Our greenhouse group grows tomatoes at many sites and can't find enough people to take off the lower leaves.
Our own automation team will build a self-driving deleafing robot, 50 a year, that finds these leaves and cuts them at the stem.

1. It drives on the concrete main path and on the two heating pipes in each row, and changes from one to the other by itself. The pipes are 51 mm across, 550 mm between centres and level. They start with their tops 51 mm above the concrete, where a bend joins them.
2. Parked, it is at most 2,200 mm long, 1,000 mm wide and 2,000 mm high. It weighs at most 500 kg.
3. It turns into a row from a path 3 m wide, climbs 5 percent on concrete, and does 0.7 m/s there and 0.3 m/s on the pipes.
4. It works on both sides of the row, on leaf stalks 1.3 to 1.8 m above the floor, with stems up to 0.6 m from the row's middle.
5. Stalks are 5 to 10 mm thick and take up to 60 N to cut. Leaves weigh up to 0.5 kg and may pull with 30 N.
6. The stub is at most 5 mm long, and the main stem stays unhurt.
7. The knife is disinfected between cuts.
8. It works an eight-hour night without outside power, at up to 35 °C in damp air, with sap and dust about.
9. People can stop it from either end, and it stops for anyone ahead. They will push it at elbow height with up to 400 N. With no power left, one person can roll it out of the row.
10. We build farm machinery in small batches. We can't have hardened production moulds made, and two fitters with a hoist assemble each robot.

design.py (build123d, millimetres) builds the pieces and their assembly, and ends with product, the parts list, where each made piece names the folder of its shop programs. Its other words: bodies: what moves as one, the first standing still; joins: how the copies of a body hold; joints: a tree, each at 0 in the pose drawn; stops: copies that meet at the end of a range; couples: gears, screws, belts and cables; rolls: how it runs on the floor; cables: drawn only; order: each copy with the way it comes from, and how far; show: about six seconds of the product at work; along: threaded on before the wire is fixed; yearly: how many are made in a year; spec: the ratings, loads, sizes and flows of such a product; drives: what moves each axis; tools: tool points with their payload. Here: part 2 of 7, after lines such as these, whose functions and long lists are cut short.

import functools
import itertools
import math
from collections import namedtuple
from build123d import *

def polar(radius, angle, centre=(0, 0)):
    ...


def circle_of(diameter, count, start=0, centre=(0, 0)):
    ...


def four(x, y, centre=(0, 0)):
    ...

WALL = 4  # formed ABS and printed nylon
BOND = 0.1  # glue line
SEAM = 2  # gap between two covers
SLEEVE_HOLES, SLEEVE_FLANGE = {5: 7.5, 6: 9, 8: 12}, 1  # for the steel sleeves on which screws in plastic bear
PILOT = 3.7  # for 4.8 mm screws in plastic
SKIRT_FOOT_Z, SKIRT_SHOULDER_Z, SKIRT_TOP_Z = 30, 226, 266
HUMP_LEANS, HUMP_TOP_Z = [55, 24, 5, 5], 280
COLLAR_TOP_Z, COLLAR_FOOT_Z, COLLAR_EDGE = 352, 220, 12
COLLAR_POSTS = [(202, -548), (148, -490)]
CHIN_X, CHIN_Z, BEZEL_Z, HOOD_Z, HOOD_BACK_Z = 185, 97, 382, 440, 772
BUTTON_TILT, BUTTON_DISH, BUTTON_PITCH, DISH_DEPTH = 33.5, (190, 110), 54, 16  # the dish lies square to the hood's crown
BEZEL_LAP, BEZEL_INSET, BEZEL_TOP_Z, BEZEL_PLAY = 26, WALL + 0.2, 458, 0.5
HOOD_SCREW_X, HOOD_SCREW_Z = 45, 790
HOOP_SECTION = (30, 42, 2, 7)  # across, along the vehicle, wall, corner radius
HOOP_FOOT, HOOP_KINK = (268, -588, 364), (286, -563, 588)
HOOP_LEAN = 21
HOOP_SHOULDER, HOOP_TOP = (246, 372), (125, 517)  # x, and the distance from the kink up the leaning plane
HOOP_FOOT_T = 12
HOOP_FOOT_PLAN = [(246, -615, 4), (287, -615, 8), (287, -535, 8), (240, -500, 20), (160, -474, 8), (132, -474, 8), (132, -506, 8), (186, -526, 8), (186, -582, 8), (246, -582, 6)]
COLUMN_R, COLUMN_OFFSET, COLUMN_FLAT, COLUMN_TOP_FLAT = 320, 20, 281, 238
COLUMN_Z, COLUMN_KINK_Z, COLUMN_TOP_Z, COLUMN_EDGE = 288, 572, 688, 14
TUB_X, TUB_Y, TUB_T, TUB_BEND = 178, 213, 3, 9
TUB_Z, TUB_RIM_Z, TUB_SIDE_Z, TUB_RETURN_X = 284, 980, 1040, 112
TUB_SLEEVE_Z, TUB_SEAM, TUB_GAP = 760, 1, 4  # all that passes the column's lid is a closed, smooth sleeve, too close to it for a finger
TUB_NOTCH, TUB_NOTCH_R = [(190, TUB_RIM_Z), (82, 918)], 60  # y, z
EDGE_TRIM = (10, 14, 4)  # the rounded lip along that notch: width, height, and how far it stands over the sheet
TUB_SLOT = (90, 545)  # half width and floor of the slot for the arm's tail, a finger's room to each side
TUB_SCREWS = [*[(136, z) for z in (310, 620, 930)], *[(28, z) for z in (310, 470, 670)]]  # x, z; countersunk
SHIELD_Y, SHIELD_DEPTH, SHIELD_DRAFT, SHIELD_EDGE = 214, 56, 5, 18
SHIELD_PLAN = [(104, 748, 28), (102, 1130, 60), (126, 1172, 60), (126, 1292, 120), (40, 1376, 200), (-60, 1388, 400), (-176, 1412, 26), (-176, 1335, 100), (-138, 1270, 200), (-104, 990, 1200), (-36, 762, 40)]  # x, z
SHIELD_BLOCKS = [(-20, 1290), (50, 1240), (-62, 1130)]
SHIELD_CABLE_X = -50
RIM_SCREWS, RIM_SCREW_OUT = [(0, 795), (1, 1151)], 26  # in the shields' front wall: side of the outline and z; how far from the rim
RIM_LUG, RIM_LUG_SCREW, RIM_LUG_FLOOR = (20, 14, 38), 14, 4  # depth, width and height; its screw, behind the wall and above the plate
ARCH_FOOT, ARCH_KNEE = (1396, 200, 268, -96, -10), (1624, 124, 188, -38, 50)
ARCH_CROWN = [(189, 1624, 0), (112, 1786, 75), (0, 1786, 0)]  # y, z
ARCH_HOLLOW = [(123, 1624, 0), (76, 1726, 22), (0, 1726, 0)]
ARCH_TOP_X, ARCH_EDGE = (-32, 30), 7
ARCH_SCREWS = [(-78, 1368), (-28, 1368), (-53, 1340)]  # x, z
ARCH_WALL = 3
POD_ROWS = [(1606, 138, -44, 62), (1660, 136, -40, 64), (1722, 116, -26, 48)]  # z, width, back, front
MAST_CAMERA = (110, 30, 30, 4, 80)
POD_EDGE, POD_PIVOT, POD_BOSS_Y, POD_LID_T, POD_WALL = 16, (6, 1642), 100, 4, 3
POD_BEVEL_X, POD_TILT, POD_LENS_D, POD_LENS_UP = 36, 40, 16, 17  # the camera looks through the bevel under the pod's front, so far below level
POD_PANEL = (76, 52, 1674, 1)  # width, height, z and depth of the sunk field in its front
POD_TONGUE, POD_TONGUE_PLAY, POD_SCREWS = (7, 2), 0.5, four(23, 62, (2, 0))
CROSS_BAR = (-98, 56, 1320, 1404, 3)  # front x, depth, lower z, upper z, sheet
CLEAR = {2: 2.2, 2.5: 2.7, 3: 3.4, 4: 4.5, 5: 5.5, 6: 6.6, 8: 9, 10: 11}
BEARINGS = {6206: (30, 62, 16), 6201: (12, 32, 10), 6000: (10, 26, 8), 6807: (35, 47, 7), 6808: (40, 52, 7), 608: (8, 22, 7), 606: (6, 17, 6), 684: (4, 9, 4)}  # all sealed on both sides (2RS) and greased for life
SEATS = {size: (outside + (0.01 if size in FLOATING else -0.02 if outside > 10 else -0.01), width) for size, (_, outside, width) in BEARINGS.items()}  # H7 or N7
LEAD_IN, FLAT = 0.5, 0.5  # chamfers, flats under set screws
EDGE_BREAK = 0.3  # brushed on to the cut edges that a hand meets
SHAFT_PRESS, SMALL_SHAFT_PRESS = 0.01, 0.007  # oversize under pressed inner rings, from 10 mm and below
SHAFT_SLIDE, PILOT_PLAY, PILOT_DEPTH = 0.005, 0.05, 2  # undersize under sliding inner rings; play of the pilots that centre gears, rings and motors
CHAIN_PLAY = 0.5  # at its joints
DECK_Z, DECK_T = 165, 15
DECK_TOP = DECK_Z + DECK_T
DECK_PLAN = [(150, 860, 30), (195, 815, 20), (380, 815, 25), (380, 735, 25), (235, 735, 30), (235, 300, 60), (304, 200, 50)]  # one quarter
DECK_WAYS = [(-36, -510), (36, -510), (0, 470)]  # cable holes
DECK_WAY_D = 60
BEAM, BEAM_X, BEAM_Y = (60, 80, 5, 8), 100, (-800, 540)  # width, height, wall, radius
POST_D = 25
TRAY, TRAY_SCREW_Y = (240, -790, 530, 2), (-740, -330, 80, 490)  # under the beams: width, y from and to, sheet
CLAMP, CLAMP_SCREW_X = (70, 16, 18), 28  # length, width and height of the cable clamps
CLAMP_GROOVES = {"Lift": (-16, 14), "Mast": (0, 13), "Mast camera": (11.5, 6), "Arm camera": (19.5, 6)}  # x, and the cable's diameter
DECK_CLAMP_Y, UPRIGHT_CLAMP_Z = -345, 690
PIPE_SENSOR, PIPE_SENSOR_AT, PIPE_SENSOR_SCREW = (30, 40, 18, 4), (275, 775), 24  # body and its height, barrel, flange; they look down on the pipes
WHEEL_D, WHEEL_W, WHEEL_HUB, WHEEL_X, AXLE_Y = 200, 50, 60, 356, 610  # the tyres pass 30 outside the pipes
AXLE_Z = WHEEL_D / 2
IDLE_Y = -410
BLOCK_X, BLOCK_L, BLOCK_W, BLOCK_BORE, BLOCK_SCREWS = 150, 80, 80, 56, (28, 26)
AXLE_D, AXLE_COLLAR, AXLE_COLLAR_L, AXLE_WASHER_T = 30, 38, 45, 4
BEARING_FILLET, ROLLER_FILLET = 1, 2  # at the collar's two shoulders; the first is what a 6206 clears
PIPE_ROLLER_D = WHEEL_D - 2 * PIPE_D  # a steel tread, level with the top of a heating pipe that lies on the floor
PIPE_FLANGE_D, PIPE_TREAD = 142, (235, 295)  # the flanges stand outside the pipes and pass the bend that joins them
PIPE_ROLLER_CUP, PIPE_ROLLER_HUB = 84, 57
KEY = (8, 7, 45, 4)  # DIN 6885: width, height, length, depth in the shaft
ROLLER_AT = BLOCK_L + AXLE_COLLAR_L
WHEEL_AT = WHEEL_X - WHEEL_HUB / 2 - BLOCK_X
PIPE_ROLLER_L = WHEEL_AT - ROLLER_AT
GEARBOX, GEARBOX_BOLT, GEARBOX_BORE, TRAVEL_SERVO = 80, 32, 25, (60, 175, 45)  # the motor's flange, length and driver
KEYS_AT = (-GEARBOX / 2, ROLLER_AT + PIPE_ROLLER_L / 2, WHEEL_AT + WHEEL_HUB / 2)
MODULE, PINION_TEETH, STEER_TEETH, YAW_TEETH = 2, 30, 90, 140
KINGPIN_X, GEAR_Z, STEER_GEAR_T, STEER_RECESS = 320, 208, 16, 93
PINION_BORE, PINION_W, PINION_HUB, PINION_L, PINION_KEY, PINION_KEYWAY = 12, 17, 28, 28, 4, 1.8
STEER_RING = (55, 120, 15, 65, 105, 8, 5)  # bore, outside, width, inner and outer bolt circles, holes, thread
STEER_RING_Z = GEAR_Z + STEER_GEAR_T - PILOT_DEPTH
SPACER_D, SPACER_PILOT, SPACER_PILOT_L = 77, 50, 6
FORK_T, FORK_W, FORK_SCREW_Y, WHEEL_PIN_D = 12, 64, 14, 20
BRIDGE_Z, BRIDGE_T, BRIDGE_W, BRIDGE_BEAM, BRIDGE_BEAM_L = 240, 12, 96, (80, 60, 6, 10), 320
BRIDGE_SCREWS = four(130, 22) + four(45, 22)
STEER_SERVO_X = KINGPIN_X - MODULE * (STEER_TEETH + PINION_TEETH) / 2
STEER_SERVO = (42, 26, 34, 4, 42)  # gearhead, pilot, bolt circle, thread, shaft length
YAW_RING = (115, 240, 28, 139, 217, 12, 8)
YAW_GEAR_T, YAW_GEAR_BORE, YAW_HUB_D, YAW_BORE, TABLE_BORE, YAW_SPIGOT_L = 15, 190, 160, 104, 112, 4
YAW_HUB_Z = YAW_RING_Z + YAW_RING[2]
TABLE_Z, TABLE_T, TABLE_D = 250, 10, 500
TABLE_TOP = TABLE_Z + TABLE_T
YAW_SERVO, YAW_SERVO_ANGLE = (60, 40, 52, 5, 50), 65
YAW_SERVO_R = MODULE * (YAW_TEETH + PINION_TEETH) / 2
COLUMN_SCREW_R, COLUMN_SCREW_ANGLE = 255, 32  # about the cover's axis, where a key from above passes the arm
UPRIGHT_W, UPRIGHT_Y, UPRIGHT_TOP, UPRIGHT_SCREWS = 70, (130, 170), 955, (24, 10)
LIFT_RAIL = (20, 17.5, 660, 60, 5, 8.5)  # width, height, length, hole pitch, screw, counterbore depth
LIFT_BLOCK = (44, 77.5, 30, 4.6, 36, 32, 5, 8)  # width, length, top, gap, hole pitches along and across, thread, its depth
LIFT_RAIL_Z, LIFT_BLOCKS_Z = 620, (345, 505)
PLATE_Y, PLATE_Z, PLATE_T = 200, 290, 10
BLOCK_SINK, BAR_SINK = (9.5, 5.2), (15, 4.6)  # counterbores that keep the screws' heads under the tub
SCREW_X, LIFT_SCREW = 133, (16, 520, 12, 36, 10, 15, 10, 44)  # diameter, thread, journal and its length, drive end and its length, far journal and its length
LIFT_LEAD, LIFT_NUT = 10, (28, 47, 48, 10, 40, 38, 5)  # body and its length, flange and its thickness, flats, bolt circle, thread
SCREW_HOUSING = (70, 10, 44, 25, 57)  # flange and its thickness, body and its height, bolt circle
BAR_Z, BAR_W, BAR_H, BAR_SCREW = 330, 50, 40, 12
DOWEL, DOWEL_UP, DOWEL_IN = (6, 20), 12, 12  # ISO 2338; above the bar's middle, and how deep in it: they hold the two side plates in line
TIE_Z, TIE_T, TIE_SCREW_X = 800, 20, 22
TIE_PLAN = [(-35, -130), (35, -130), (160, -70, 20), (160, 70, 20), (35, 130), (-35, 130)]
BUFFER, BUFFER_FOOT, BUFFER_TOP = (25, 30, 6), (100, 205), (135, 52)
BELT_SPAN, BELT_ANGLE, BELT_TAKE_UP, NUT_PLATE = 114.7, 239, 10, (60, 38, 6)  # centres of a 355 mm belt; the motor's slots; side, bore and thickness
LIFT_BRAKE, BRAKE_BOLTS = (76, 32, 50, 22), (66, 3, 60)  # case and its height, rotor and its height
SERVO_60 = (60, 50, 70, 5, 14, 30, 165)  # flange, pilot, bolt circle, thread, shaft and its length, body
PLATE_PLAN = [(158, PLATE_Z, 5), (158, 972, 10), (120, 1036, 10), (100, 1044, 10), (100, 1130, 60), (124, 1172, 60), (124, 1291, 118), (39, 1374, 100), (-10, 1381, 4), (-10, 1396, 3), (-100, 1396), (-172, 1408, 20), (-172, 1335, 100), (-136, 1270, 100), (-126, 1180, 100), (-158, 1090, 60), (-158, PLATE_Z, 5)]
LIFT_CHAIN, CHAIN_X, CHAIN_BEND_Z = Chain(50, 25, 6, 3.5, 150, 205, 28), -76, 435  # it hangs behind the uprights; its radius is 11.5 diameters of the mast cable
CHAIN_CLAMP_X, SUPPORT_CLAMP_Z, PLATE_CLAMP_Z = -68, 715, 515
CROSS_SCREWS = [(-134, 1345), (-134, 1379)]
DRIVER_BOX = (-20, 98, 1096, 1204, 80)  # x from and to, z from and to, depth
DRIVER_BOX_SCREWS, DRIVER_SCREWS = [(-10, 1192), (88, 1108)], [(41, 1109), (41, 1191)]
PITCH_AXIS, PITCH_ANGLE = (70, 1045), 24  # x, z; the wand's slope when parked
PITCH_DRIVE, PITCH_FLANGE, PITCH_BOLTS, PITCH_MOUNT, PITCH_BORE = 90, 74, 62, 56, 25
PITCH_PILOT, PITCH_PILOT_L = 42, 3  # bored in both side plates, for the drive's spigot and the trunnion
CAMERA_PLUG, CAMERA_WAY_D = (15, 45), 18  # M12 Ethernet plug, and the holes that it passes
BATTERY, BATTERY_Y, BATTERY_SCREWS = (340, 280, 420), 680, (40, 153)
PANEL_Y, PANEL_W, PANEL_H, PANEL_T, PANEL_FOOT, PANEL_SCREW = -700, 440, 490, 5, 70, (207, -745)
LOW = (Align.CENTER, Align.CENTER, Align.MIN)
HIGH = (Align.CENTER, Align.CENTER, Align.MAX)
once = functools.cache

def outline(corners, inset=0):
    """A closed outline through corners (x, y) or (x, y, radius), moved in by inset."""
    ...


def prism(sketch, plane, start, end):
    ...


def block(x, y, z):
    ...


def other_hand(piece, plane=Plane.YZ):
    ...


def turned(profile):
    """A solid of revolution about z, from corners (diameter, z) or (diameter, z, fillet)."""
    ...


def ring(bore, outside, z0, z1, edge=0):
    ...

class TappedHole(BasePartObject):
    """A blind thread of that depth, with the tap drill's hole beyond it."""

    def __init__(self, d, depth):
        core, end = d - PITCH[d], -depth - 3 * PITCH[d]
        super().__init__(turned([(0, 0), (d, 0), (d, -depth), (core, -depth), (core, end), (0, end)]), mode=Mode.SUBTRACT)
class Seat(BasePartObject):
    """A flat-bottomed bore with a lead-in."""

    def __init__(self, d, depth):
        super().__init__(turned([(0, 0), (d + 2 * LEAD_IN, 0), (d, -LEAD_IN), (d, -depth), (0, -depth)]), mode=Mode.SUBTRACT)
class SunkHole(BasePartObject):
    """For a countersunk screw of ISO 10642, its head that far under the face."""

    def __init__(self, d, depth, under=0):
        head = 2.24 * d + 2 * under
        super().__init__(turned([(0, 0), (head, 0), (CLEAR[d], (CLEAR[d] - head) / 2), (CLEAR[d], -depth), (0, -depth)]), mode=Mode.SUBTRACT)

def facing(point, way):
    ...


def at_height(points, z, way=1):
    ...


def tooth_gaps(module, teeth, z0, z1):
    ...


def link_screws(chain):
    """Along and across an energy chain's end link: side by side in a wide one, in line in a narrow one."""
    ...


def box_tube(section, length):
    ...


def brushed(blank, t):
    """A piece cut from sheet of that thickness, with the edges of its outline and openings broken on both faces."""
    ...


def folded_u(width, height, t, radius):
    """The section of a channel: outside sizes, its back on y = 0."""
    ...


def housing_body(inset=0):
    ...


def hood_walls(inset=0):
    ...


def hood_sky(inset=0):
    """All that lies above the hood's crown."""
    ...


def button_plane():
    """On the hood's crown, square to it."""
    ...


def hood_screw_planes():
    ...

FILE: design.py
@once
def make_button_dish():
    at, (w, h) = button_plane(), BUTTON_DISH
    with BuildPart() as dish:
        with BuildSketch(at.offset(-DISH_DEPTH - WALL)):
            SlotOverall(w, h)
        extrude(amount=30)
        with BuildSketch(at.offset(-DISH_DEPTH)):
            SlotOverall(w - 28, h - 32)
        extrude(amount=30, mode=Mode.SUBTRACT)
        with Locations(at):
            with GridLocations(BUTTON_PITCH, 0, 3, 1):
                Hole(11.15)  # 22 mm panel devices
        add(hood_sky(WALL + BOND), mode=Mode.SUBTRACT)
    return dish.part


@once
def make_right_ledge():
    z = HOOP_FOOT[2]
    with BuildPart() as ledge:
        add(prism(outline([(270, -572), (270, -474), *HOOP_FOOT_PLAN[5:9]]), Plane.XY, z, z + 10))
        add(prism(outline([(270, -572), (270, -520), (217, -520), (217, -572)]), Plane.XY, z, z + 70))
        add(housing_body(WALL + BOND), mode=Mode.INTERSECT)
        with Locations(*COLLAR_POSTS):
            Hole(SLEEVE_HOLES[8] / 2, 500)
    return ledge.part


@once
def make_left_ledge():
    return other_hand(make_right_ledge())


@once
def make_hood_rest():
    """Stands on the bezel's upper edge and hooks behind it, so that a blow on the stop button doesn't bend the hood."""
    top = BEZEL_TOP_Z + BOND
    with BuildPart() as rest:
        add(hood_walls(WALL + BOND) & block((-40, 40), (-1000, -937), (top, top + 32)))
        add(block((-25, 25), (-942, -937), (top - 10, top)))
    return rest.part


@once
def make_chin_foot():
    """Stands the nose on the deck; it is bonded with the housing in a jig."""
    side = [(-1000, DECK_TOP), (-847, DECK_TOP), (-847, DECK_TOP + 10), (-915, 270), (-1000, 270)]
    with BuildPart() as foot:
        add(prism(outline(side), Plane.YZ, -15, 15) & housing_body(WALL + BOND))
    return foot.part


@once
def make_back_joiner():
    screws, half, back = hood_screw_planes(), HOOD_SCREW_X + 12, -474
    with BuildPart() as joiner:
        add(housing_body(WALL + BOND) & block((-half, half), (back, -400), (730, HOOD_BACK_Z - 1)))
        add(block((4 - half, half - 4), (back, back + 12), (HOOD_BACK_Z - 10, HOOD_BACK_Z + 10)))
        add(hood_walls(WALL + BOND) & block((-half, half), (back, -400), (HOOD_BACK_Z + 1, HOOD_SCREW_Z + 12)))
        with Locations(*[p.location for p in screws]):
            Hole(PILOT / 2, 22)
    return joiner.part


# ======== Hoops

@once
def cut_hoop_foot():
    with BuildPart() as foot:
        with BuildSketch():
            add(outline(HOOP_FOOT_PLAN))
            with Locations(*COLLAR_POSTS):
                Circle(CLEAR[8] / 2, mode=Mode.SUBTRACT)
            with Locations(HOOP_FOOT[:2]):
                Circle(3.5, mode=Mode.SUBTRACT)  # vent for welding
        extrude(amount=HOOP_FOOT_T)
    return foot.part


@once
def make_hoop_foot():
    return brushed(cut_hoop_foot(), HOOP_FOOT_T)


def hoop_corners():
    """From the right foot to the left end of the top bar."""
    up = Vector(0, *polar(1, 90 + HOOP_LEAN))
    kink = Vector(0, *HOOP_KINK[1:])
    return [Vector(*HOOP_FOOT), Vector(*HOOP_KINK), *[kink + up * rise + Vector(x, 0, 0) for x, rise in (HOOP_SHOULDER, HOOP_TOP, (-HOOP_TOP[0], HOOP_TOP[1]))]]


def hoop_tube_plane(k):
    """Tube k lies along z of this plane; the leg carries the section round the kink without a twist."""
    corners = hoop_corners()
    way, across = (corners[k + 1] - corners[k]).normalized(), Vector(0, *polar(1, HOOP_LEAN))
    if k == 0:
        mitre = (way + (corners[2] - corners[1]).normalized()).normalized()
        across -= mitre * 2 * across.dot(mitre)
    return Plane(corners[k], x_dir=across.cross(way), z_dir=way)


def hoop_tube(k):
    corners, own = hoop_corners(), hoop_tube_plane(k)
    ways = [(b - a).normalized() for a, b in zip(corners, corners[1:])]
    ways.append(Vector(ways[2].X, -ways[2].Y, -ways[2].Z))
    ends = [ways[k - 1] + ways[k] if k else Vector(0, 0, 1), ways[k] + ways[k + 1]]
    ends = [Vector(e.dot(own.x_dir), e.dot(own.y_dir), e.dot(own.z_dir)) for e in ends]
    length, (w, h, wall, r) = (corners[k + 1] - corners[k]).length, HOOP_SECTION
    with BuildPart() as tube:
        with BuildSketch(Plane.XY.offset(-30)):
            RectangleRounded(w, h, r)
            RectangleRounded(w - 2 * wall, h - 2 * wall, r - wall, mode=Mode.SUBTRACT)
        extrude(amount=length + 60)
        split(bisect_by=Plane((0, 0, 0), z_dir=ends[0]), keep=Keep.TOP)
        split(bisect_by=Plane((0, 0, length), z_dir=ends[1]), keep=Keep.BOTTOM)
    return tube.part


@once
def make_right_hoop_leg():
    return hoop_tube(0)


@once
def make_left_hoop_leg():
    return other_hand(hoop_tube(0))


@once
def make_right_hoop_riser():
    return hoop_tube(1)


@once
def make_left_hoop_riser():
    return other_hand(hoop_tube(1))


@once
def make_hoop_shoulder():
    return hoop_tube(2)


@once
def make_hoop_top():
    return hoop_tube(3)


# ======== Column cover, tub and shields

COLUMN_SCREWS = [polar(COLUMN_SCREW_R, side * COLUMN_SCREW_ANGLE, (-COLUMN_OFFSET, 0)) for side in (-1, 1)]


@once
def column_body(inset=0):
    slope = math.atan2(COLUMN_FLAT - COLUMN_TOP_FLAT, COLUMN_TOP_Z - COLUMN_KINK_Z)
    top = COLUMN_TOP_Z + 60
    side = [(-30, 200), (COLUMN_FLAT, 200), (COLUMN_FLAT, COLUMN_KINK_Z, 120), (COLUMN_FLAT - (top - COLUMN_KINK_Z) * math.tan(slope), top), (-30, top)]
    with BuildPart() as body:
        with Locations((-COLUMN_OFFSET, 0, COLUMN_Z - 40)):
            Cylinder(COLUMN_R - inset, COLUMN_TOP_Z - COLUMN_Z + 80, rotation=(0, 0, 180), align=LOW)
        add(prism(outline(side, inset), Plane.XZ, -400, 400), mode=Mode.INTERSECT)
        fillet(body.edges().filter_by(lambda e: (e @ 0.5).X > 100 and abs((e @ 0).Z - (e @ 1).Z) > 1), COLUMN_EDGE - inset)
    return body.part


@once
def make_column_half():
    with BuildPart() as half:
        add(column_body())
        add(column_body(WALL), mode=Mode.SUBTRACT)
        add(block((SEAM / 2, 400), (-400, 400), (COLUMN_Z, COLUMN_TOP_Z)), mode=Mode.INTERSECT)
    return half.part


def tub_half(notch):
    """A folded U round the front or back of the lift carriage, with that notch in its rim."""
    with BuildPart() as tub:
        with BuildSketch(Plane.XY.offset(TUB_Z)):
            RectangleRounded(2 * TUB_X, 2 * TUB_Y, TUB_BEND + TUB_T)
            RectangleRounded(2 * (TUB_X - TUB_T), 2 * (TUB_Y - TUB_T), TUB_BEND, mode=Mode.SUBTRACT)
        extrude(amount=TUB_SIDE_Z - TUB_Z)
        bend_x = TUB_X - TUB_T - TUB_BEND
        side = [(TUB_SEAM / 2, TUB_Z), (TUB_X, TUB_Z), (TUB_X, TUB_RIM_Z), (bend_x - 2, TUB_RIM_Z), (TUB_RETURN_X + 10, TUB_SIDE_Z, 5), (TUB_RETURN_X, TUB_SIDE_Z, 3), (TUB_RETURN_X, TUB_SLEEVE_Z, 5), (TUB_SEAM / 2, TUB_SLEEVE_Z)]
        add(prism(outline(side), Plane.XZ, -250, 250), mode=Mode.INTERSECT)
        add(prism(outline([*notch, *[(-y, *rest) for y, *rest in notch[::-1]]]), Plane.YZ, bend_x, 200), mode=Mode.SUBTRACT)
        with Locations(*[facing((x, hand * TUB_Y, z), (0, hand, 0)) for hand in (-1, 1) for x, z in TUB_SCREWS]):
            SunkHole(4, TUB_T)
    return tub.part


@once
def cut_tub_front():
    with BuildPart() as tub:
        add(tub_half([(TUB_NOTCH[0][0], 1100), TUB_NOTCH[0], (*TUB_NOTCH[1], TUB_NOTCH_R)]))
        with Locations((BUFFER_FOOT[0], 0, PLATE_Z + 1)):  # for the lower buffers; it stays under the lid's face
            Box(BUFFER[0] + 5, 3 * TUB_Y, 20, align=HIGH, mode=Mode.SUBTRACT)
    return tub.part


@once
def make_tub_front():
    return brushed(cut_tub_front(), TUB_T)


@once
def edge_trim():
    """It lies on the sheet's edge and outer face, and leaves the inside to the arm."""
    (width, height, over), end, corner = EDGE_TRIM, *[Vector(TUB_X - TUB_T, *point) for point in TUB_NOTCH]
    section = [(0, BOND), (TUB_T + BOND, BOND), (TUB_T + BOND, over - height), (width, over - height, 5), (width, over, 5), (0, over, 2)]
    with BuildPart() as trim:
        with BuildLine() as path:
            FilletPolyline(end, corner, *[(p.X, -p.Y, p.Z) for p in (corner, end)], radius=TUB_NOTCH_R)
        with BuildSketch(Plane(end, x_dir=(1, 0, 0), z_dir=corner - end)):
            add(outline(section))
        sweep(path=path.line)
    return trim.part


@once
def cut_tub_back():
    return tub_half([(TUB_SLOT[0], 1100), (*TUB_SLOT, 30)])


@once
def make_tub_back():
    return brushed(cut_tub_back(), TUB_T)


@once
def shield_body(inset=0):
    """Lies on its rim: x as on the robot, y up the robot, z outward."""
    with BuildPart() as body:
        add(prism(outline(SHIELD_PLAN, inset), Plane.XY, -20, SHIELD_DEPTH - inset))
        draft(body.faces().filter_by(lambda f: abs(f.normal_at().Z) < 0.5), Plane.XY, SHIELD_DRAFT)
        fillet(body.edges().group_by(Axis.Z)[-1], SHIELD_EDGE - inset)
    return body.part


def rim_place(side, z):
    """On the inside of the shield's rim, at that height on that side of its outline; x points out through the wall."""
    a, b = (Vector(*corner[:2]) for corner in SHIELD_PLAN[side:side + 2])
    out = (b - a).cross(Vector(0, 0, 1)).normalized()
    return Plane(a + (b - a) * (z - a.Y) / (b.Y - a.Y) - out * WALL, x_dir=out, z_dir=(0, 0, 1)).location


RIM_PLACES, RIM_GAP = [rim_place(*screw) for screw in RIM_SCREWS], SHIELD_Y - PLATE_Y - PLATE_T
RIM_LEAN = Rot(0, -SHIELD_DRAFT, 0)
RIM_SEAT = RIM_LEAN * facing((WALL + BOND / 2, 0, RIM_SCREW_OUT), (1, 0, 0))  # from a rim place to the screw's head


@once
def make_near_shield():
    with BuildPart() as shield:
        add(shield_body())
        add(shield_body(WALL), mode=Mode.SUBTRACT)
        split(bisect_by=Plane.XY)
        with Locations(Plane.ZX.offset(ARCH_FOOT[0])):
            with Locations((20, SHIELD_CABLE_X)):
                Hole(CAMERA_WAY_D / 2, 30)  # cable way into the arch
        with Locations(*[place * RIM_SEAT for place in RIM_PLACES]):
            Hole(CLEAR[5] / 2, 2 * WALL)
    return shield.part


@once
def make_far_shield():
    return other_hand(make_near_shield(), Plane.XY)


@once
def make_rim_lug():
    """Stands on the side plate, its origin on a rim place; the shield's wall is screwed to its front."""
    depth, width, height = RIM_LUG
    lean, top = math.tan(math.radians(SHIELD_DRAFT)), height - RIM_GAP
    with BuildPart() as lug:
        add(prism(outline([(-depth, -RIM_GAP), (RIM_GAP * lean, -RIM_GAP), (-top * lean, top, 2), (-depth, top, 2)]), Plane.XZ, -width / 2, width / 2))
        with Locations((-RIM_LUG_SCREW, 0, top)):
            CounterBoreHole(CLEAR[4] / 2, 4, height - RIM_LUG_FLOOR)
        with Locations(RIM_SEAT):
            Hole(PILOT / 2, RIM_LUG_SCREW)
    return lug.part


# ======== Arch and camera pod

def arch_section(z, inset=0):
    share = (z - ARCH_FOOT[0]) / (ARCH_KNEE[0] - ARCH_FOOT[0])
    _, y0, y1, x0, x1 = (foot + (knee - foot) * share for foot, knee in zip(ARCH_FOOT, ARCH_KNEE))
    return Pos(0, 0, z) * outline([(x, y, ARCH_EDGE) for x, y in ((x0, y0), (x1, y0), (x1, y1), (x0, y1))], inset)


@once
def make_far_arch_leg():
    z, y, _, back, front = ARCH_FOOT
    with BuildPart() as leg:
        loft([arch_section(z), arch_section(ARCH_KNEE[0])])
        loft([arch_section(z + 12, ARCH_WALL), arch_section(ARCH_KNEE[0] - 8, ARCH_WALL)], mode=Mode.SUBTRACT)
        with BuildSketch(Plane.XZ.offset(-y)):  # the tab that is screwed to the side plate
            add(outline([(back + 10, z + 30), (back + 2, z), (back + 2, z - 70, 10), (front - 2, z - 70, 10), (front - 2, z + 30)]))
        extrude(amount=10)
        add(block((back + 12, front - 8), (y - 5, y + 2), (z, z + 12)))
        with Locations(Plane.XZ.offset(-y)):
            with Locations(*ARCH_SCREWS):
                Hole(SLEEVE_HOLES[6] / 2, 12)
        with Locations((SHIELD_CABLE_X, SHIELD_Y + 20, z), ((ARCH_KNEE[3] + ARCH_KNEE[4]) / 2, (ARCH_KNEE[1] + ARCH_KNEE[2]) / 2, ARCH_KNEE[0])):
            Hole(15.2, 13)  # cable way, and seat of the crown's spigot
    return leg.part


@once
def make_near_arch_leg():
    return other_hand(make_far_arch_leg(), Plane.XZ)


def arch_crown_body(inset=0):
    whole = lambda half: [half[0], half[1], (-half[1][0], *half[1][1:]), (-half[0][0], *half[0][1:])]
    knee, top = ARCH_KNEE[0], ARCH_CROWN[1][1]
    with BuildSketch() as front:
        add(outline(whole(ARCH_CROWN), inset))
        add(outline(whole(ARCH_HOLLOW), -inset), mode=Mode.SUBTRACT)
    with BuildPart() as body:
        add(prism(front.sketch, Plane.YZ, -100, 100))
        add(prism(outline([(ARCH_KNEE[3], knee), (ARCH_KNEE[4], knee), (ARCH_TOP_X[1], top + 1), (ARCH_TOP_X[0], top + 1)], inset), Plane.XZ, -200, 200), mode=Mode.INTERSECT)
        if not inset:
            fillet(body.edges().filter_by(lambda e: (e @ 0.5).Z > knee + 1 and abs((e % 0.5).X) < 0.9), ARCH_EDGE)
    return body.part


@once
def make_arch_crown():
    knee, inside, outside, back, front = ARCH_KNEE
    spigots = [((back + front) / 2, side * (inside + outside) / 2, knee) for side in (-1, 1)]
    with BuildPart() as crown:
        add(arch_crown_body())
        add(arch_crown_body(ARCH_WALL), mode=Mode.SUBTRACT)
        with Locations(*spigots):
            Cylinder(15, 8, align=HIGH)
            Hole(11, 9)
        with Locations((0, 0, ARCH_HOLLOW[1][1])):
            Hole(CAMERA_WAY_D / 2, 8)  # cable way to the pod
        with Locations(*[facing((POD_PIVOT[0], side * POD_BOSS_Y, POD_PIVOT[1]), (0, side, 0)) for side in (-1, 1)]):
            Cylinder(11, 22, align=LOW)
            Hole(2.75, 7)
            with Locations((0, 0, 6)):
                Cylinder(5.5, 100, align=LOW, mode=Mode.SUBTRACT)
        with Locations((POD_PIVOT[0], 0, POD_PIVOT[1])):  # grooves that hold the pod's aim
            Box(30, 2 * (POD_BOSS_Y + POD_TONGUE[1]), POD_TONGUE[0] + POD_TONGUE_PLAY, mode=Mode.SUBTRACT)
    return crown.part


def pod_window():
    """The bevel under the pod's front; z is the camera's line of sight."""
    x, z = polar(POD_LENS_UP, 90 - POD_TILT, (POD_BEVEL_X, POD_ROWS[0][0]))
    ahead, up = polar(1, -POD_TILT)
    return Plane((x, 0, z), x_dir=(0, 1, 0), z_dir=(ahead, 0, up))


def pod_body(inset=0):
    with BuildPart() as body:
        sections = [Pos(0, 0, z - inset * (k == 2)) * outline([(x, y, POD_EDGE + 4) for x, y in ((back, -w / 2), (front, -w / 2), (front, w / 2), (back, w / 2))], inset) for k, (z, w, back, front) in enumerate(POD_ROWS)]
        loft(sections)
        fillet(body.edges().group_by(Axis.Z)[-1], 12 - inset)
        split(bisect_by=pod_window().offset(-inset), keep=Keep.BOTTOM)
    return body.part


@once
def make_pod():
    (x, z), (width, height, middle, sunk) = POD_PIVOT, POD_PANEL
    field = prism(outline([(a * width / 2, middle + b * height / 2, 10) for a, b in ((-1, -1), (1, -1), (1, 1), (-1, 1))]), Plane.YZ, 30, 80) - pod_body(sunk)
    with BuildPart() as pod:
        add(pod_body())
        with Locations((x, 0, z)):
            Cylinder(13, 2 * POD_BOSS_Y, rotation=(90, 0, 0))
            Box(22, 2 * (POD_BOSS_Y + POD_TONGUE[1]) - 0.4, POD_TONGUE[0])
        add([pod_body(POD_WALL), field], mode=Mode.SUBTRACT)
        with Locations(*at_height(POD_SCREWS, POD_ROWS[0][0])):
            Cylinder(6, 14, align=LOW)
            Hole(1.1, 12)
        with Locations(*[facing((x, side * POD_BOSS_Y, z), (0, side, 0)) for side in (-1, 1)]):
            Hole(PILOT / 2, 20)
        with Locations(*[pod_window().location * Pos(side * MAST_CAMERA[4] / 2, 0) for side in (-1, 1)]):
            Hole(POD_LENS_D / 2, POD_WALL + 1)
        with Locations((0, 0, POD_ROWS[-1][0])):
            Hole(CAMERA_WAY_D / 2, 6)  # cable way
    return pod.part


@once
def make_pod_lid():
    _, width, back, _ = POD_ROWS[0]
    with BuildPart() as lid:
        with BuildSketch():
            add(outline([(back, -width / 2, POD_EDGE + 4), (POD_BEVEL_X, -width / 2, 3), (POD_BEVEL_X, width / 2, 3), (back, width / 2, POD_EDGE + 4)]))
            with Locations(*POD_SCREWS):
                Circle(1.7, mode=Mode.SUBTRACT)
        extrude(amount=POD_LID_T)
    return lid.part


@once
def cut_cross_bar():
    """A folded tray: its back lies on z = 0, x runs across the mast."""
    _, depth, low, high, t = CROSS_BAR
    with BuildPart() as bar:
        add(prism(folded_u(high - low, depth, t, t), Plane.YZ, 3 * t - PLATE_Y, PLATE_Y - 3 * t))
        add(prism(folded_u(2 * PLATE_Y, depth, t, t), Plane.XZ, 3 * t - (high - low) / 2, (high - low) / 2 - 3 * t))
        with Locations(*[facing((0, z - (low + high) / 2, CROSS_BAR[0] - x), (1, 0, 0)) for x, z in CROSS_SCREWS]):
            Hole(CLEAR[5] / 2)
    return bar.part


@once
def make_cross_bar():
    return brushed(cut_cross_bar(), CROSS_BAR[4])


@once
def make_shield_block():
    with BuildPart() as post:
        Cone(9, 16, SHIELD_Y - PLATE_Y - PLATE_T + SHIELD_DEPTH - WALL - BOND, align=LOW)
        Hole(PILOT / 2, 18)
    return post.part


@once
def make_driver_box():
    """Open toward the side plate: x as on the robot, y up the robot."""
    x0, x1, z0, z1, depth = DRIVER_BOX
    side = [(x0, z0, 6), (x1 + 44, z0, 6), (x1 + 44, z1 - 34, 6), (x1, z1, 6), (x0, z1, 6)]
    with BuildPart() as box:
        add(prism(outline(side), Plane.XY, -depth, 0))
        chamfer(box.edges().group_by(Axis.Z)[0], 3)
        add(prism(outline(side, 3), Plane.XY, 3 - depth, -3), mode=Mode.SUBTRACT)
        add(block((x0 + 3, x1), (z0 + 3, z1 - 3), (-4, 0)), mode=Mode.SUBTRACT)
        with Locations(*DRIVER_BOX_SCREWS):
            Box(16, 20, 20, align=HIGH)
            Hole(PILOT / 2, 16)
    return box.part


@once
def make_column_lid():
    with BuildPart() as lid:
        with BuildSketch() as plan:
            with Locations((-COLUMN_OFFSET, 0)):
                Circle(COLUMN_R)
            add(outline([(SEAM / 2, -400), (COLUMN_TOP_FLAT, -400), (COLUMN_TOP_FLAT, 400), (SEAM / 2, 400)]), mode=Mode.INTERSECT)
            fillet(plan.vertices().group_by(Axis.X)[-1], COLUMN_EDGE)
            RectangleRounded(2 * (TUB_X + TUB_GAP), 2 * (TUB_Y + TUB_GAP), TUB_BEND + TUB_T + TUB_GAP, mode=Mode.SUBTRACT)
            with Locations(*COLUMN_SCREWS):
                Circle(6, mode=Mode.SUBTRACT)  # for the key
        extrude(amount=WALL)
    return lid.part


@once
def make_column_bracket():
    """z is the cover's axis."""
    x, wall = COLUMN_SCREW_R, COLUMN_R - WALL - BOND
    side = [(x - 11, TABLE_TOP), (x + 17, TABLE_TOP), (x + 17, 284), (wall, 292), (wall, 380), (wall - 8, 380), (x + 9, 296), (x + 9, TABLE_TOP + 12), (x - 11, TABLE_TOP + 12)]
    with BuildPart() as bracket:
        add(prism(outline(side), Plane.XZ, -14, 14))
        Cylinder(wall, 400, rotation=(0, 0, 180), align=LOW, mode=Mode.INTERSECT)
        add(block((x, wall - 6), (-10, 10), (302, 400)), mode=Mode.SUBTRACT)
        with Locations((x, 0, TABLE_TOP)):
            Hole(SLEEVE_HOLES[6] / 2, 13)
    return bracket.part


# ======== Chassis

BLOCKS = [(side, y) for y in (AXLE_Y, IDLE_Y) for side in (1, -1)]
DECK_BLOCK_SCREWS = [p for side, y in BLOCKS for p in four(*BLOCK_SCREWS[::-1], (side * (BLOCK_X + BLOCK_L / 2), y))]
PIPE_SENSORS, PIPE_SENSOR_HOLE = four(*PIPE_SENSOR_AT), PIPE_SENSOR[2] + 2
PIPE_SENSOR_SCREWS, CLAMP_SCREWS = [(0, side * PIPE_SENSOR_SCREW) for side in (-1, 1)], [(side * CLAMP_SCREW_X, 0) for side in (-1, 1)]


@once
def deck_blank():
    quarter = DECK_PLAN
    half = quarter + [(x, -y, r) for x, y, r in quarter[::-1]]
    with BuildPart() as deck:
        with BuildSketch():
            add(outline(half + [(-x, y, r) for x, y, r in half[::-1]]))
            Circle(YAW_GEAR_BORE / 2, mode=Mode.SUBTRACT)
            with Locations(*DECK_WAYS):
                Circle(DECK_WAY_D / 2, mode=Mode.SUBTRACT)
            with Locations(*PIPE_SENSORS):
                Circle(PIPE_SENSOR_HOLE / 2, mode=Mode.SUBTRACT)
        extrude(amount=DECK_T)
        with Locations(*at_height(DECK_BLOCK_SCREWS, DECK_T)):
            SunkHole(8, DECK_T, 0.3)
        with Locations(*circle_of(YAW_RING[4], YAW_RING[5]), *four(*BATTERY_SCREWS, (0, BATTERY_Y)), PANEL_SCREW, (-PANEL_SCREW[0], PANEL_SCREW[1])):
            Hole(4)
        with Locations(*PIPE_SENSORS):
            with Locations(*PIPE_SENSOR_SCREWS):
                Hole(2)
        with Locations((0, DECK_CLAMP_Y)):
            with Locations(*CLAMP_SCREWS):
                Hole(2)
    return deck.part


@once
def make_deck():
    with BuildPart() as deck:
        add(brushed(deck_blank(), DECK_T))
        chamfer(deck.edges().filter_by(GeomType.CIRCLE).filter_by(lambda edge: math.isclose(edge.radius, PIPE_SENSOR_HOLE / 2)), EDGE_BREAK)
        with Locations((0, 0, DECK_T)):
            Hole((YAW_RING[1] + PILOT_PLAY) / 2, PILOT_DEPTH)  # the yaw ring's seat, cut after welding
    return deck.part


@once
def make_beam():
    """Its +y face lies underneath."""
    with BuildPart() as beam:
        add(box_tube(BEAM, BEAM_Y[1] - BEAM_Y[0]))
        with Locations(*[facing((0, BEAM[1] / 2, y - BEAM_Y[0]), (0, 1, 0)) for y in TRAY_SCREW_Y]):
            Hole(2.5, 10)
    return beam.part


TRAY_SCREWS = [(side * BEAM_X, y) for side in (-1, 1) for y in TRAY_SCREW_Y]


@once
def cut_cable_tray():
    width, start, end, t = TRAY
    with BuildPart() as tray:
        with BuildSketch():
            with Locations((0, (start + end) / 2)):
                RectangleRounded(width, end - start, 10)
            with Locations(*TRAY_SCREWS):
                Circle(CLEAR[5] / 2, mode=Mode.SUBTRACT)
        extrude(amount=t)
    return tray.part


@once
def make_cable_tray():
    return brushed(cut_cable_tray(), TRAY[3])


@once
def make_cable_clamp():
    """Its grooves are half a millimetre shallower than the cables that it presses on the face under it."""
    with BuildPart() as clamp:
        Box(*CLAMP, align=LOW)
        fillet(clamp.edges().filter_by(Axis.Z), 4)
        with BuildSketch(Plane.XZ):
            for x, d in CLAMP_GROOVES.values():
                with Locations((x, -0.5)):
                    SlotOverall(2 * d, d, rotation=90)
        extrude(amount=CLAMP[1], both=True, mode=Mode.SUBTRACT)
        with Locations(*CLAMP_SCREWS):
            Hole(CLEAR[4] / 2)
    return clamp.part


@once
def make_bridge_beam():
    with BuildPart() as beam:
        add(box_tube(BRIDGE_BEAM, BRIDGE_BEAM_L))
        with Locations(*[facing((y, BRIDGE_BEAM[1] / 2, BRIDGE_BEAM_L / 2 + x), (0, 1, 0)) for x, y in BRIDGE_SCREWS]):
            Hole(3, 10)
    return beam.part


def post(top):
    with BuildPart() as bar:
        Cylinder(POST_D / 2, top - WALL - DECK_TOP, align=HIGH)
        TappedHole(8, 20)
    return bar.part


@once
def make_collar_post():
    return post(COLLAR_TOP_Z)


@once
def make_skirt_post():
    return post(HUMP_TOP_Z)


@once
def make_corner_post():
    return post(SKIRT_TOP_Z)


# ======== Running gear. z runs outward along the axle from the block's inner face, y is up

@once
def make_axle_block():
    top, (seat, wide) = DECK_Z - AXLE_Z, SEATS[6206]
    with BuildPart() as body:
        add(block((-BLOCK_W / 2, BLOCK_W / 2), (-BLOCK_W / 2, top), (0, BLOCK_L)))
        Hole(BLOCK_BORE / 2)
        with Locations(*at_height([(0, 0)], BLOCK_L), *at_height([(0, 0)], 0, -1)):
            Seat(seat, wide)
        with Locations(*at_height(four(GEARBOX_BOLT, GEARBOX_BOLT), 0, -1)):
            TappedHole(6, 14)
        with Locations(*[facing((x, top, z), (0, 1, 0)) for x, z in four(*BLOCK_SCREWS, (0, BLOCK_L / 2))]):
            TappedHole(8, 18)
    return body.part


def axle_profile(start, end):
    seat, slip, stub, e = AXLE_D + SHAFT_PRESS, AXLE_D - 0.02, GEARBOX_BORE - 0.02, LEAD_IN
    inner_end = [(stub - 2 * e, start), (stub, start + e), (stub, 0), (seat, (AXLE_D - GEARBOX_BORE) / 2)] if start < 0 else [(seat - 2 * e, start), (seat, start + e)]
    collar = [(seat, BLOCK_L, BEARING_FILLET), (AXLE_COLLAR, BLOCK_L), (AXLE_COLLAR, ROLLER_AT), (slip, ROLLER_AT, ROLLER_FILLET)]
    return [(0, start), *inner_end, *collar, (slip, end - e), (slip - 2 * e, end), (0, end)]


DRIVE_AXLE, IDLE_AXLE = (1 - GEARBOX, WHEEL_AT + WHEEL_HUB - 1), (1, WHEEL_AT - 1)
AXLE_KEYS = list(zip(KEYS_AT, (GEARBOX_BORE, AXLE_D, AXLE_D)))  # place, and the axle's diameter there


def axle(ends, keys):
    with BuildPart() as shaft:
        add(turned(axle_profile(*ends)))
        for z, d in keys:
            with BuildSketch(Plane.YZ.offset(d / 2 - KEY[3])):
                with Locations((0, z)):
                    SlotOverall(KEY[2], KEY[0], rotation=90)
            extrude(amount=KEY[1], mode=Mode.SUBTRACT)
        with Locations(*at_height([(0, 0)], ends[0], -1), *at_height([(0, 0)], ends[1])):
            TappedHole(8, 14)
    return shaft.part


@once
def make_drive_axle():
    return axle(DRIVE_AXLE, AXLE_KEYS)


@once
def make_idle_axle():
    return axle(IDLE_AXLE, AXLE_KEYS[1:2])


def keyway(bore, width, depth, z0, z1):
    return block((0, bore / 2 + depth), (-width / 2, width / 2), (z0, z1))


KEYWAY_DEPTH = KEY[1] - KEY[3] + 0.3
TREAD_FROM, TREAD_TO = (x - BLOCK_X - ROLLER_AT for x in PIPE_TREAD)
FLANGE_AT = TREAD_TO + (PIPE_FLANGE_D - PIPE_ROLLER_D) / 2
PIPE_ROLLER = [(AXLE_D + 2 * ROLLER_FILLET, 0), (PIPE_ROLLER_CUP, 0), (PIPE_ROLLER_CUP, TREAD_FROM + 1), (PIPE_ROLLER_CUP + 2, TREAD_FROM), (PIPE_ROLLER_D - 4, TREAD_FROM), (PIPE_ROLLER_D, TREAD_FROM + 2),
               (PIPE_ROLLER_D, TREAD_TO), (PIPE_FLANGE_D, FLANGE_AT), (PIPE_FLANGE_D, FLANGE_AT + 3), (PIPE_ROLLER_HUB, FLANGE_AT + 3), (PIPE_ROLLER_HUB, PIPE_ROLLER_L - 1), (PIPE_ROLLER_HUB - 2, PIPE_ROLLER_L),
               (AXLE_D + 1, PIPE_ROLLER_L), (AXLE_D, PIPE_ROLLER_L - LEAD_IN), (AXLE_D, ROLLER_FILLET)]


@once
def make_pipe_roller():
    with BuildPart() as roller:
        add(turned(PIPE_ROLLER))
        add(keyway(AXLE_D, KEY[0], KEYWAY_DEPTH, 0, PIPE_ROLLER_L), mode=Mode.SUBTRACT)
    return roller.part


def washer(bore, outside, t):
    with BuildPart() as disc:
        with BuildSketch():
            Circle(outside / 2)
            Circle(bore / 2, mode=Mode.SUBTRACT)
        extrude(amount=t)
    return disc.part


@once
def make_axle_washer():
    return washer(CLEAR[8], AXLE_COLLAR, AXLE_WASHER_T)


AXLE_SPACER = ring(AXLE_D + 1, AXLE_COLLAR, 0, BLOCK_L - 2 * BEARINGS[6206][2])


@once
def make_axle_spacer():
    return turned(AXLE_SPACER)


# ======== Steering

FORK_SCREWS = four((WHEEL_HUB + FORK_T) / 2, FORK_SCREW_Y, (WHEEL_X - KINGPIN_X, 0))  # two under the ring, two beside it
GEAR_SEAT, GEAR_WEB = STEER_GEAR_T - PILOT_DEPTH, STEER_GEAR_T - PILOT_DEPTH - 1

STEER_PILOT, STEER_TIP = STEER_RING[1] + PILOT_PLAY, MODULE * (STEER_TEETH + 2)
STEER_GEAR = [(0, 0), (STEER_TIP, 0), (STEER_TIP, STEER_GEAR_T), (STEER_PILOT + 1, STEER_GEAR_T), (STEER_PILOT, STEER_GEAR_T - LEAD_IN), (STEER_PILOT, GEAR_SEAT), (STEER_RECESS, GEAR_SEAT), (STEER_RECESS, GEAR_WEB), (0, GEAR_WEB)]


@once
def steering_gear_blank():
    with BuildPart() as gear:
        add(turned(STEER_GEAR))
        with Locations(*circle_of(*STEER_RING[4:6])):
            Hole(STEER_RING[6] / 2)
        with Locations(*at_height(FORK_SCREWS[:2], GEAR_WEB), *at_height(FORK_SCREWS[2:], STEER_GEAR_T)):
            SunkHole(6, STEER_GEAR_T)
    return gear.part


def toothed(blank, module, teeth, z0, z1):
    with BuildPart() as gear:
        add(blank)
        add(tooth_gaps(module, teeth, z0, z1), mode=Mode.SUBTRACT)
    return gear.part


@once
def make_steering_gear():
    return toothed(steering_gear_blank(), MODULE, STEER_TEETH, 0, STEER_GEAR_T)


def pinion_profile(module, teeth, bore, width, hub, length):
    tip, e = module * (teeth + 2), 0.3
    return [(bore + 2 * e, 0), (tip, 0), (tip, width), (hub, width), (hub, length - e), (hub - 2 * e, length), (bore + 2 * e, length), (bore, length - e), (bore, e)]


def pinion_blank(sizes, screw, turn=0):
    """Its set screw lies so many degrees on from -x."""
    _, _, bore, width, hub, length = sizes
    with BuildPart() as blank:
        add(turned(pinion_profile(*sizes)))
        with Locations(Rot(0, 0, turn) * facing((-hub / 2, 0, (width + length) / 2), (-1, 0, 0))):
            Hole(screw / 2, hub / 2)
    return blank.part


PINION = (MODULE, PINION_TEETH, PINION_BORE, PINION_W, PINION_HUB, PINION_L)


@once
def make_pinion():
    with BuildPart() as pinion:
        add(toothed(pinion_blank(PINION, 4), MODULE, PINION_TEETH, 0, PINION_W))
        add(keyway(PINION_BORE, PINION_KEY, PINION_KEYWAY, 0, PINION_L), mode=Mode.SUBTRACT)
    return pinion.part


@once
def make_fork_cheek():
    top = GEAR_Z - AXLE_Z
    with BuildPart() as cheek:
        add(prism(outline([(-FORK_W / 2, top), (-20, -20, 18), (20, -20, 18), (FORK_W / 2, top)]), Plane.XY, 0, FORK_T))
        Hole(CLEAR[10] / 2)
        with Locations(*[facing((side * FORK_SCREW_Y, top, FORK_T / 2), (0, 1, 0)) for side in (-1, 1)]):
            TappedHole(6, 14)
    return cheek.part


WHEEL_PIN = ring(0, WHEEL_PIN_D - 0.03, -WHEEL_HUB / 2, WHEEL_HUB / 2, LEAD_IN)


@once
def make_wheel_pin():
    with BuildPart() as pin:
        add(turned(WHEEL_PIN))
        with Locations(*at_height([(0, 0)], WHEEL_HUB / 2), *at_height([(0, 0)], -WHEEL_HUB / 2, -1)):
            TappedHole(10, 16)
    return pin.part


def ring_spacer_profile():
    """One spigot centres the inner race, the other stands in the bridge."""
    t, low, high, reach = BRIDGE_Z - STEER_RING_Z - STEER_RING[2], STEER_RING[0] - PILOT_PLAY, SPACER_PILOT - PILOT_PLAY, SPACER_PILOT_L
    return [(0, -reach), (low - 1, -reach), (low, LEAD_IN - reach), (low, 0), (SPACER_D, 0), (SPACER_D, t), (high, t), (high, t + reach - LEAD_IN), (high - 1, t + reach), (0, t + reach)]


@once
def make_ring_spacer():
    with BuildPart() as spacer:
        add(turned(ring_spacer_profile()))
        with PolarLocations(STEER_RING[3] / 2, STEER_RING[5]):
            Hole(CLEAR[5] / 2)
    return spacer.part


@once
def make_steering_bridge():
    with BuildPart() as bridge:
        with BuildSketch():
            SlotCenterToCenter(2 * KINGPIN_X, BRIDGE_W)
        extrude(amount=BRIDGE_T)
        with Locations((-KINGPIN_X, 0), (KINGPIN_X, 0)):
            Hole(SPACER_PILOT / 2)
            with PolarLocations(STEER_RING[3] / 2, STEER_RING[5]):
                Hole(CLEAR[5] / 2)
        with Locations((-STEER_SERVO_X, 0), (STEER_SERVO_X, 0)):
            Hole((STEER_SERVO[1] + PILOT_PLAY) / 2)
            with PolarLocations(STEER_SERVO[2] / 2, 4, 45):
                Hole(CLEAR[4] / 2)
        with Locations(*BRIDGE_SCREWS):
            Hole(CLEAR[6] / 2)
    return bridge.part


# ======== Yaw and lift

YAW_SERVO_AT = polar(YAW_SERVO_R, YAW_SERVO_ANGLE)
LIFT_SERVO_AT = polar(BELT_SPAN, BELT_ANGLE, (SCREW_X, 0))
UPRIGHT_FEET = [p for side in (-1, 1) for p in four(*UPRIGHT_SCREWS, (0, side * sum(UPRIGHT_Y) / 2))]
BUFFER_FEET = [(BUFFER_FOOT[0], side * BUFFER_FOOT[1]) for side in (-1, 1)]
BUFFER_TOPS = [(BUFFER_TOP[0], side * BUFFER_TOP[1]) for side in (-1, 1)]


@once
def yaw_gear_blank():
    with BuildPart() as gear:
        add(washer(YAW_GEAR_BORE, MODULE * (YAW_TEETH + 2), YAW_GEAR_T))
        Hole((YAW_RING[1] + PILOT_PLAY) / 2, PILOT_DEPTH)  # centres it on the outer race
        with Locations(*at_height(circle_of(*YAW_RING[4:6]), YAW_GEAR_T)):
            SunkHole(8, YAW_GEAR_T, 1.5)
    return gear.part


@once
def make_yaw_gear():
    return toothed(yaw_gear_blank(), MODULE, YAW_TEETH, 0, YAW_GEAR_T)


HUB_H, HUB_FOOT, HUB_HEAD = TABLE_Z - YAW_HUB_Z, YAW_RING[0] - PILOT_PLAY, TABLE_BORE - PILOT_PLAY
YAW_HUB = [(YAW_BORE + 2, -YAW_SPIGOT_L), (HUB_FOOT - 1, -YAW_SPIGOT_L), (HUB_FOOT, LEAD_IN - YAW_SPIGOT_L), (HUB_FOOT, 0), (YAW_HUB_D, 0), (YAW_HUB_D, HUB_H), (HUB_HEAD, HUB_H),
           (HUB_HEAD, HUB_H + YAW_SPIGOT_L - LEAD_IN), (HUB_HEAD - 1, HUB_H + YAW_SPIGOT_L), (YAW_BORE + 2, HUB_H + YAW_SPIGOT_L), (YAW_BORE, HUB_H + YAW_SPIGOT_L - 1), (YAW_BORE, 1 - YAW_SPIGOT_L)]


@once
def make_yaw_hub():
    with BuildPart() as hub:
        add(turned(YAW_HUB))
        with PolarLocations(YAW_RING[3] / 2, YAW_RING[5]):
            Hole(CLEAR[8] / 2)
    return hub.part


@once
def turntable_blank():
    with BuildPart() as table:
        add(washer(TABLE_BORE, TABLE_D, TABLE_T))
        with Locations(*circle_of(YAW_RING[3], YAW_RING[5]), *UPRIGHT_FEET):
            Hole(CLEAR[8] / 2)
        with Locations(YAW_SERVO_AT):
            Hole((YAW_SERVO[1] + PILOT_PLAY) / 2)
            with PolarLocations(YAW_SERVO[2] / 2, 4, 45):
                Hole(CLEAR[5] / 2)
        with BuildSketch():  # the motor slides in this slot to tension the belt
            with Locations(LIFT_SERVO_AT):
                SlotCenterToCenter(BELT_TAKE_UP, SERVO_60[1] + 0.5, rotation=BELT_ANGLE)
        extrude(amount=TABLE_T, mode=Mode.SUBTRACT)
        with Locations((SCREW_X, 0)):
            Hole(BEARINGS[6201][1] / 2 - 2.5)
            with PolarLocations(SCREW_HOUSING[4] / 2, 4, 45):
                Hole(2.5)
        with Locations(*four(*COLUMN_SCREWS[1]), *BUFFER_FEET):
            Hole(3)
    return table.part


def belt_slots():
    with BuildSketch() as slots:
        with Locations(*circle_of(SERVO_60[2], 4, 45, LIFT_SERVO_AT)):
            SlotCenterToCenter(BELT_TAKE_UP, CLEAR[5], rotation=BELT_ANGLE)
    return slots.sketch


@once
def make_turntable():
    with BuildPart() as table:
        add(turntable_blank())
        add(prism(belt_slots(), Plane.XY, 0, TABLE_T), mode=Mode.SUBTRACT)
    return table.part


@once
def make_nut_plate():
    side, bore, t = NUT_PLATE
    with BuildPart() as plate:
        with BuildSketch():
            RectangleRounded(side, side, 5)
            Circle(bore / 2, mode=Mode.SUBTRACT)
        extrude(amount=t)
        with PolarLocations(SERVO_60[2] / 2, 4, 45):
            Hole(2.5)
    return plate.part


def rail_holes(rail):
    count = int(rail[2] // rail[3])
    return [(k - (count - 1) / 2) * rail[3] for k in range(count)]


@once
def make_upright():
    """Stands on z = 0; the rail lies on its +y face."""
    thick = UPRIGHT_Y[1] - UPRIGHT_Y[0]
    with BuildPart() as upright:
        Box(UPRIGHT_W, thick, UPRIGHT_TOP - TABLE_TOP, align=LOW)
        with Locations(*at_height(four(*UPRIGHT_SCREWS), 0, -1)):
            TappedHole(8, 22)
        with Locations(*[facing((0, thick / 2, LIFT_RAIL_Z - TABLE_TOP + s), (0, 1, 0)) for s in rail_holes(LIFT_RAIL)]):
            TappedHole(5, 13)
        with Locations(*[facing((side * TIE_SCREW_X, thick / 2, TIE_Z + TIE_T / 2 - TABLE_TOP), (0, 1, 0)) for side in (-1, 1)]):
            CounterBoreHole(CLEAR[8] / 2, 7.5, 9)
        with Locations(*[facing((x, -thick / 2, UPRIGHT_CLAMP_Z - TABLE_TOP), (0, -1, 0)) for x, _ in CLAMP_SCREWS]):
            TappedHole(4, 10)
    return upright.part


def screw_housing_profile():
    flange, t, body, height, _ = SCREW_HOUSING
    seat, wide = SEATS[6201]
    return [(seat + 1, 0), (flange, 0), (flange, t), (body, t), (body, height - 1), (body - 2, height), (round(seat) - 5, height), (round(seat) - 5, 2 * wide), (seat, 2 * wide), (seat, LEAD_IN)]


@once
def make_screw_housing():
    with BuildPart() as housing:
        add(turned(screw_housing_profile()))
        with PolarLocations(SCREW_HOUSING[4] / 2, 4, 45):
            Hole(CLEAR[5] / 2)
    return housing.part


@once
def make_tie_plate():
    with BuildPart() as tie:
        add(prism(outline(TIE_PLAN), Plane.XY, 0, TIE_T))
        with Locations(*at_height([(SCREW_X, 0)], 0, -1)):
            Hole(11)
            Seat(SEATS[6000][0], SEATS[6000][1] + 1)
        with Locations(*BUFFER_TOPS):
            Hole(3)
        with Locations(*at_height(circle_of(*BRAKE_BOLTS, (SCREW_X, 0)), TIE_T)):
            TappedHole(4, 10)
        with Locations(*[facing((x, y, TIE_T / 2), (0, y, 0)) for x, y in four(TIE_SCREW_X, UPRIGHT_Y[0])]):
            TappedHole(8, 17)
    return tie.part


@once
def make_carriage_bar():
    with BuildPart() as bar:
        Box(BAR_W, 2 * PLATE_Y, BAR_H, align=LOW)
        with Locations(*at_height([(0, 0)], 0, -1)):
            Seat(LIFT_NUT[0] + 0.1, BAR_H)
        with PolarLocations(LIFT_NUT[5] / 2, 4, 45):
            Hole(CLEAR[5] / 2)
        with Locations(*[facing((x, y, BAR_H / 2), (0, y, 0)) for x, y in four(BAR_SCREW, PLATE_Y)]):
            TappedHole(8, 18)
        with Locations(*[facing((0, side * PLATE_Y, BAR_H / 2 + DOWEL_UP), (0, side, 0)) for side in (-1, 1)]):
            add(turned([(0, 0), (DOWEL[0], 0), (DOWEL[0], -DOWEL_IN - 1), (0, -DOWEL_IN - 1 - 0.3 * DOWEL[0])]), mode=Mode.SUBTRACT)
    return bar.part


BLOCK_HOLES = [p for z in LIFT_BLOCKS_Z for p in four(LIFT_BLOCK[5] / 2, LIFT_BLOCK[4] / 2, (0, z))]
BAR_HOLES = [(side * SCREW_X + x, BAR_Z + BAR_H / 2) for side in (-1, 1) for x in (-BAR_SCREW, BAR_SCREW)]
PITCH_HOLES = circle_of(PITCH_MOUNT, 4, 45, PITCH_AXIS)
DOWEL_HOLES = [(side * SCREW_X, BAR_Z + BAR_H / 2 + DOWEL_UP) for side in (-1, 1)]
TUB_HOLES = [(side * x, z) for side in (-1, 1) for x, z in TUB_SCREWS]
LUG_HOLES = [tuple((place * Pos(-RIM_LUG_SCREW, 0)).position)[:2] for place in RIM_PLACES]
CHAIN_HOLES = [(CHAIN_X + x, CHAIN_BEND_Z + CHAIN_PLAY + along) for along, x in link_screws(LIFT_CHAIN)] + [(CHAIN_CLAMP_X + x, PLATE_CLAMP_Z) for x, _ in CLAMP_SCREWS]


@once
def side_plate_blank():
    """x as on the robot, y up the robot, z outward."""
    with BuildPart() as plate:
        add(prism(outline(PLATE_PLAN), Plane.XY, 0, PLATE_T))
        for d, points in ((CLEAR[5], SHIELD_BLOCKS), (4, TUB_HOLES + LUG_HOLES), (5, CROSS_SCREWS), (6, ARCH_SCREWS), (DOWEL[0], DOWEL_HOLES), (PITCH_PILOT, [PITCH_AXIS])):
            with Locations(*points):
                Hole(d / 2)
        for thread, (d, depth), points in ((5, BLOCK_SINK, BLOCK_HOLES), (8, BAR_SINK, BAR_HOLES)):
            with Locations(*at_height(points, PLATE_T)):
                CounterBoreHole(CLEAR[thread] / 2, d / 2, depth)
    return plate.part
